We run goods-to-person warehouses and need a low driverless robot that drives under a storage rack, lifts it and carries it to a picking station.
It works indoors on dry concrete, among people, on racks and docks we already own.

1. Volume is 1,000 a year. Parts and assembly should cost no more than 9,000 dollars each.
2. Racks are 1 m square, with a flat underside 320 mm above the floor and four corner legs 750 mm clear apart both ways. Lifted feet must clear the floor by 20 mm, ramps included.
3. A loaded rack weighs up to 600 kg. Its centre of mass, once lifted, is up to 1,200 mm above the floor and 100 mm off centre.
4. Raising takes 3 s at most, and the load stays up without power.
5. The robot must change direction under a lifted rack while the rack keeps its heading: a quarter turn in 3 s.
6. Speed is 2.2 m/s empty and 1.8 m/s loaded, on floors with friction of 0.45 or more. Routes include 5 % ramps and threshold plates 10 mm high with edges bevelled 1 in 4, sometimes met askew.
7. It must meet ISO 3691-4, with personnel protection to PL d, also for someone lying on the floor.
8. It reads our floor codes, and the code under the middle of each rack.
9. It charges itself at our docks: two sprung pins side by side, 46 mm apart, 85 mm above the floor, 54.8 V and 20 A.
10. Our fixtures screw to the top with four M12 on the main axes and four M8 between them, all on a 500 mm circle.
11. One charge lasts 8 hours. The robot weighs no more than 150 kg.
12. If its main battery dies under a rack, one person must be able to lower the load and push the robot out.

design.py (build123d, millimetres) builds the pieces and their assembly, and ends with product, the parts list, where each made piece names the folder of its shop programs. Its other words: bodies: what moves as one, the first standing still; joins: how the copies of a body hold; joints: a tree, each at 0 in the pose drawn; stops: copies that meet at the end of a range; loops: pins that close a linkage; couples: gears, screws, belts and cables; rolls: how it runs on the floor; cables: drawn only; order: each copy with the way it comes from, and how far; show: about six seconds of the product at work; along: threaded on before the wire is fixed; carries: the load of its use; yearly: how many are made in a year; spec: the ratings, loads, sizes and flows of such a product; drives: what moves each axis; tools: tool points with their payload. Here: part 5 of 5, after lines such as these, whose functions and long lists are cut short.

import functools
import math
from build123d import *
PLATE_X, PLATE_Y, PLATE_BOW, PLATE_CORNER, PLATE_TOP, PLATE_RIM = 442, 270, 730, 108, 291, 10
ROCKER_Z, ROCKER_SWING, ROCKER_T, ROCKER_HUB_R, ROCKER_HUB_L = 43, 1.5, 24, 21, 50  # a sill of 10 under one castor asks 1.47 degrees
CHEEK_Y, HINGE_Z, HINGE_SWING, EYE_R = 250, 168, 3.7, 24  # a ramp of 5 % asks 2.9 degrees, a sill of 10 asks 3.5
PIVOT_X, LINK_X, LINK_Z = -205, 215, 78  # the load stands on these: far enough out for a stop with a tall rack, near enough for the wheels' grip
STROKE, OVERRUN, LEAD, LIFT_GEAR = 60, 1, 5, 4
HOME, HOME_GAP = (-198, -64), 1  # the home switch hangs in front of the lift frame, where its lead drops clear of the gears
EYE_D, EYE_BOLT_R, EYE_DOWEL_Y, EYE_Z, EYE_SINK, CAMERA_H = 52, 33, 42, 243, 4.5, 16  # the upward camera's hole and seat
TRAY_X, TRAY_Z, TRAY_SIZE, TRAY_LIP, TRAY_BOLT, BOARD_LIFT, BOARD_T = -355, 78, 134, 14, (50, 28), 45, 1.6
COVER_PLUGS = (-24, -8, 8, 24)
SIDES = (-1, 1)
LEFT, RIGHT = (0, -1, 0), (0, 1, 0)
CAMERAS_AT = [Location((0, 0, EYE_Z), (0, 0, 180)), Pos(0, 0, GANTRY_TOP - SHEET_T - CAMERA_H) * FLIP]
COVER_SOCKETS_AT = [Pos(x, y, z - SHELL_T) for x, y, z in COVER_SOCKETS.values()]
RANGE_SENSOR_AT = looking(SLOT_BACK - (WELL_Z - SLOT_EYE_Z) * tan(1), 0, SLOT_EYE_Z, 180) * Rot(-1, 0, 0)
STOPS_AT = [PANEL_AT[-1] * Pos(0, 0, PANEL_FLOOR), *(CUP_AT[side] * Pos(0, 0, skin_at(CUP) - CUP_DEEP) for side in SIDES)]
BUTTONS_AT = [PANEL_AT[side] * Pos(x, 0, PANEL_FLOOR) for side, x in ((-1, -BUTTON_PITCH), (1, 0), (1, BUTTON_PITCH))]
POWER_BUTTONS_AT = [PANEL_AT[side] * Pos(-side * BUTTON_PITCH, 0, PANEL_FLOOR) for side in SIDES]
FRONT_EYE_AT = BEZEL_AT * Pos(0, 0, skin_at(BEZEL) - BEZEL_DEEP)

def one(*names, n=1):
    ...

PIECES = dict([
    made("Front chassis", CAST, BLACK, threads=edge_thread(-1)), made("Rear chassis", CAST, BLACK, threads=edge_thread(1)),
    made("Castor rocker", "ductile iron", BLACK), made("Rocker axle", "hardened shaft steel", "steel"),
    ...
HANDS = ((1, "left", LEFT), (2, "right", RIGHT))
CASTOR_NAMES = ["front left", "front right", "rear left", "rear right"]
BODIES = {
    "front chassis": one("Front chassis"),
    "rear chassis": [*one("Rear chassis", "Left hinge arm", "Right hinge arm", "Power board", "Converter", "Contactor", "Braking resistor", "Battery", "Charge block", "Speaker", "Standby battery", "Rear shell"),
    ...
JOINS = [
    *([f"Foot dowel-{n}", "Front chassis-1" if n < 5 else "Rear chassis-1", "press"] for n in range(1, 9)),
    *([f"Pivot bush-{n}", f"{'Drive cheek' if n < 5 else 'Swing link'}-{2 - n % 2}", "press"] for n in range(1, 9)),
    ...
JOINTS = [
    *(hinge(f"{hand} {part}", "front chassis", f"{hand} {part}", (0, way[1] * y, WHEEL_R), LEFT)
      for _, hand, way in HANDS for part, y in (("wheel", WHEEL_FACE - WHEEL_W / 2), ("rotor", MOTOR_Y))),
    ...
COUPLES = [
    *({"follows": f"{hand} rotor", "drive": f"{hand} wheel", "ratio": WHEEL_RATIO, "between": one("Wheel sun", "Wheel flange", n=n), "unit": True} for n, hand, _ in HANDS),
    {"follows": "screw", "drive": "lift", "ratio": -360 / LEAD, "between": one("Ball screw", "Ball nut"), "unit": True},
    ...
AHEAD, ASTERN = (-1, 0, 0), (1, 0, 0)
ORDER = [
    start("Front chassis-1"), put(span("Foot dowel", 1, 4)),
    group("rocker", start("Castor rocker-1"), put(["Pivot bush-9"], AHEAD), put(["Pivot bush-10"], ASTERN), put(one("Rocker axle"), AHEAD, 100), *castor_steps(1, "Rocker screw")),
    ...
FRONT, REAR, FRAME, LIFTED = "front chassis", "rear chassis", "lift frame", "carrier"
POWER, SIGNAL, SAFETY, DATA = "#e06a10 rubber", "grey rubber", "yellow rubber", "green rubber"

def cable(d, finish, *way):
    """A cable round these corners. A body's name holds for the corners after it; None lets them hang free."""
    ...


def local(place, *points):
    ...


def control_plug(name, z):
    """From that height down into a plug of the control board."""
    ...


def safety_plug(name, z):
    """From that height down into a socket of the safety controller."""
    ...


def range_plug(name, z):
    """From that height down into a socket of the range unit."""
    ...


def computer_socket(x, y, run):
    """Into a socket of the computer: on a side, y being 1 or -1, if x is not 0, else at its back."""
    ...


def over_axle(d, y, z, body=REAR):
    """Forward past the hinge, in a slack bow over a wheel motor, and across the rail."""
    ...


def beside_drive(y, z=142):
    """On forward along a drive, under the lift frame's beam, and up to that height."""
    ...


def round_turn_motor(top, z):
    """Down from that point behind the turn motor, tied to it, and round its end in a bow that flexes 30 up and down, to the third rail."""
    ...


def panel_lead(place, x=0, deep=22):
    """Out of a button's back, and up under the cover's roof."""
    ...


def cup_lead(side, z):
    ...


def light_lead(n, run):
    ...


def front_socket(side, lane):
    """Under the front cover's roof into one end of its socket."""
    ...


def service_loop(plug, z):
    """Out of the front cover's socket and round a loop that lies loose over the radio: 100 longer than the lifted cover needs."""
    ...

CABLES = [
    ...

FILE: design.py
    cable(4, DATA, FRONT, *local(CAMERAS_AT[1], (0, 35, -10), (0, 52, -10)), (0, -52, 32), (-150, -52, 32), (-180, -70, 47), (-290, -76, 47), (-294, -76, 100), *computer_socket(26, -1, 26)),
    cable(4, DATA, LIFTED, *local(CAMERAS_AT[0], (0, 35, -10), (0, 52, -10)), *round_turn_motor((HOME[0], -50, EYE_Z - 10), 102), (-286, -70, 100), *computer_socket(0, -10, 17)),
    # From the chassis to each cover's socket: stop loop and reset; buttons and lights; USB; the range sensor; rear lights, in a loose coil over the converter
    cable(4, SAFETY, FRONT, *service_loop(3, 182), (-345, -140, 182), *safety_plug("front cover", 182)),
    cable(4, SIGNAL, FRONT, *service_loop(2, 177), *control_plug("front cover", 177)),
    cable(4, DATA, FRONT, *service_loop(1, 172), (TRAY_X + 8, 73, 172), *computer_socket(8, 1, 24)),
    cable(4, SAFETY, FRONT, *service_loop(0, 166)[:-1], (-351, 112, 166), (-325, 106, 150), (-260, 118, 150), *range_plug("head", 150)),
    cable(4, SIGNAL, REAR, *local(COVER_SOCKETS_AT[1], (0, COVER_PLUGS[1], -16), (0, COVER_PLUGS[1], -35)), (365, 222, 189), (365, 150, 185), (285, 150, 181), (285, 240, 177), (355, 240, 173), (355, 166, 169), (270, 166, 166),
          (240, 176, 146), (222, 188, 143), (146, 188, 143), (110, 167, 144), *over_axle(4, 167, 138), *beside_drive(167), (-300, 100, 146), *control_plug("rear cover", 146)),
    # In the front cover: the stop loop, buttons, lights, camera and range sensor
    cable(3, SAFETY, FRONT, *panel_lead(STOPS_AT[0], -4, 20), *front_socket(-1, 2)),
    cable(3, SAFETY, FRONT, *panel_lead(STOPS_AT[0], 4, 20), (-320, -160, 187), (-280, -235, 194), *cup_lead(-1, -3)[::-1]),
    cable(3, SAFETY, FRONT, *cup_lead(-1, 3), (-309, -120, 194), (-309, 120, 194), *cup_lead(1, 3)[::-1]),
    cable(3, SAFETY, FRONT, *cup_lead(1, -3), *front_socket(1, 5)),
    *(cable(3, SIGNAL, FRONT, *panel_lead(place), *front_socket(side, lane))
      for side, lane, place in ((-1, 1, BUTTONS_AT[0]), (-1, 3, POWER_BUTTONS_AT[0]), (1, 1, BUTTONS_AT[2]), (1, 2, BUTTONS_AT[1]), (1, 3, POWER_BUTTONS_AT[1]))),
    *(cable(3, SIGNAL, FRONT, *lead, (lead[1].X, lead[1].Y, 178), (-345, side * 225, 190), *front_socket(side, 4)) for n, side in enumerate(SIDES) for lead in [light_lead(n, 22)]),
    cable(3, DATA, FRONT, *local(FRONT_EYE_AT, (6.5, 0, -12), (66, 0, -12)), (-420, -76, 186), *front_socket(-1, 0)),
    cable(3, SAFETY, FRONT, *local(RANGE_SENSOR_AT, (-31, 0, -2.2), (-50, 0, -2.2)), (-418, 76, 188), *front_socket(1, 0)),
    # In the rear cover: its lights
    cable(3, SIGNAL, REAR, *light_lead(2, 118), (412, -130, 214), (424, 0, 214), (412, 130, 216), *local(COVER_SOCKETS_AT[1], (0, -66, -7), (0, -36, -7))),
    cable(3, SIGNAL, REAR, *light_lead(3, 118), *local(COVER_SOCKETS_AT[1], (0, 52, -7), (0, 36, -7))),
]

PAYLOAD = 600
product = {
    "name": "Heavy-duty lifting AMR",
    "yearly": 1000,
    "pieces": PIECES,
    "bodies": BODIES,
    "joins": JOINS,
    "joints": JOINTS,
    "loops": [{"between": ["links", "lift frame"], "at": [LINK_X, 0, HINGE_Z], "axis": list(RIGHT)}],
    "stops": [{"joint": "chassis hinge", "at": end * HINGE_SWING, "between": ["Pivot pin-9", "Drive cheek-1"]} for end in SIDES]
    + [{"joint": "rocker", "at": end * ROCKER_SWING, "between": one("Castor rocker", "Front chassis")} for end in SIDES]
    + [{"joint": "lift", "at": -OVERRUN, "between": one("Carrier", "Guide bush")}, {"joint": "lift", "at": STROKE + OVERRUN, "between": one("Ball nut", "Lift frame")}],
    "couples": COUPLES,
    # At the joint: 2.39 N m x 10 x 0.92; 1.27 N m x 4 x 2.5 on a lead of 5 x 0.7; 1.27 N m x 40 x 8.7 x 0.77.
    # The drives limit the last two peaks: to 8 kN a screw, and to 62 N m and 2.6 kN at the turn reducer's shaft.
    "drives": [*({"joint": f"{hand} wheel", "by": one("Wheel stator", "Wheel rotor", n=n), "rated": 22, "peak": 66, "speed": 1800, "brake": True} for n, hand, _ in HANDS),
               {"joint": "lift", "by": one("Small stator", "Small rotor"), "rated": 11000, "peak": 16000, "speed": 25, "brake": True},
               {"joint": "turntable", "by": one("Small stator", "Small rotor", n=2), "rated": 340, "peak": 540, "speed": 51, "brake": True}],
    "tools": [{"on": "Top plate-1", "at": [0, 0, PLATE_TOP], "payload_kg": PAYLOAD}],
    "carries": [{"on": one("Top plate"), "newtons": round(PAYLOAD * 9.81)}],
    "rolls": {"along": list(AHEAD), "wheels": [*([f"{hand} wheel", f"Tyre-{n}"] for n, hand, _ in HANDS), *([f"{name} castor", f"Castor wheels-{n}"] for n, name in enumerate(CASTOR_NAMES, 1))]},
    "cables": CABLES,
    "order": ORDER,
    "show": [{"move": {"roll": 400}, "seconds": 1.5}, {"light": True, "seconds": 0.3}, {"move": {"lift": STROKE}, "seconds": 2.4}, {"move": {"turntable": 90}, "seconds": 2},
             {"move": {"roll": 800}, "seconds": 1.5}, {"move": {"lift": 0}, "seconds": 2.4}],
    "spec": {"size": [950, 642, PLATE_TOP], "grams": 135000, "volts": 48, "run_hours": 8},
}
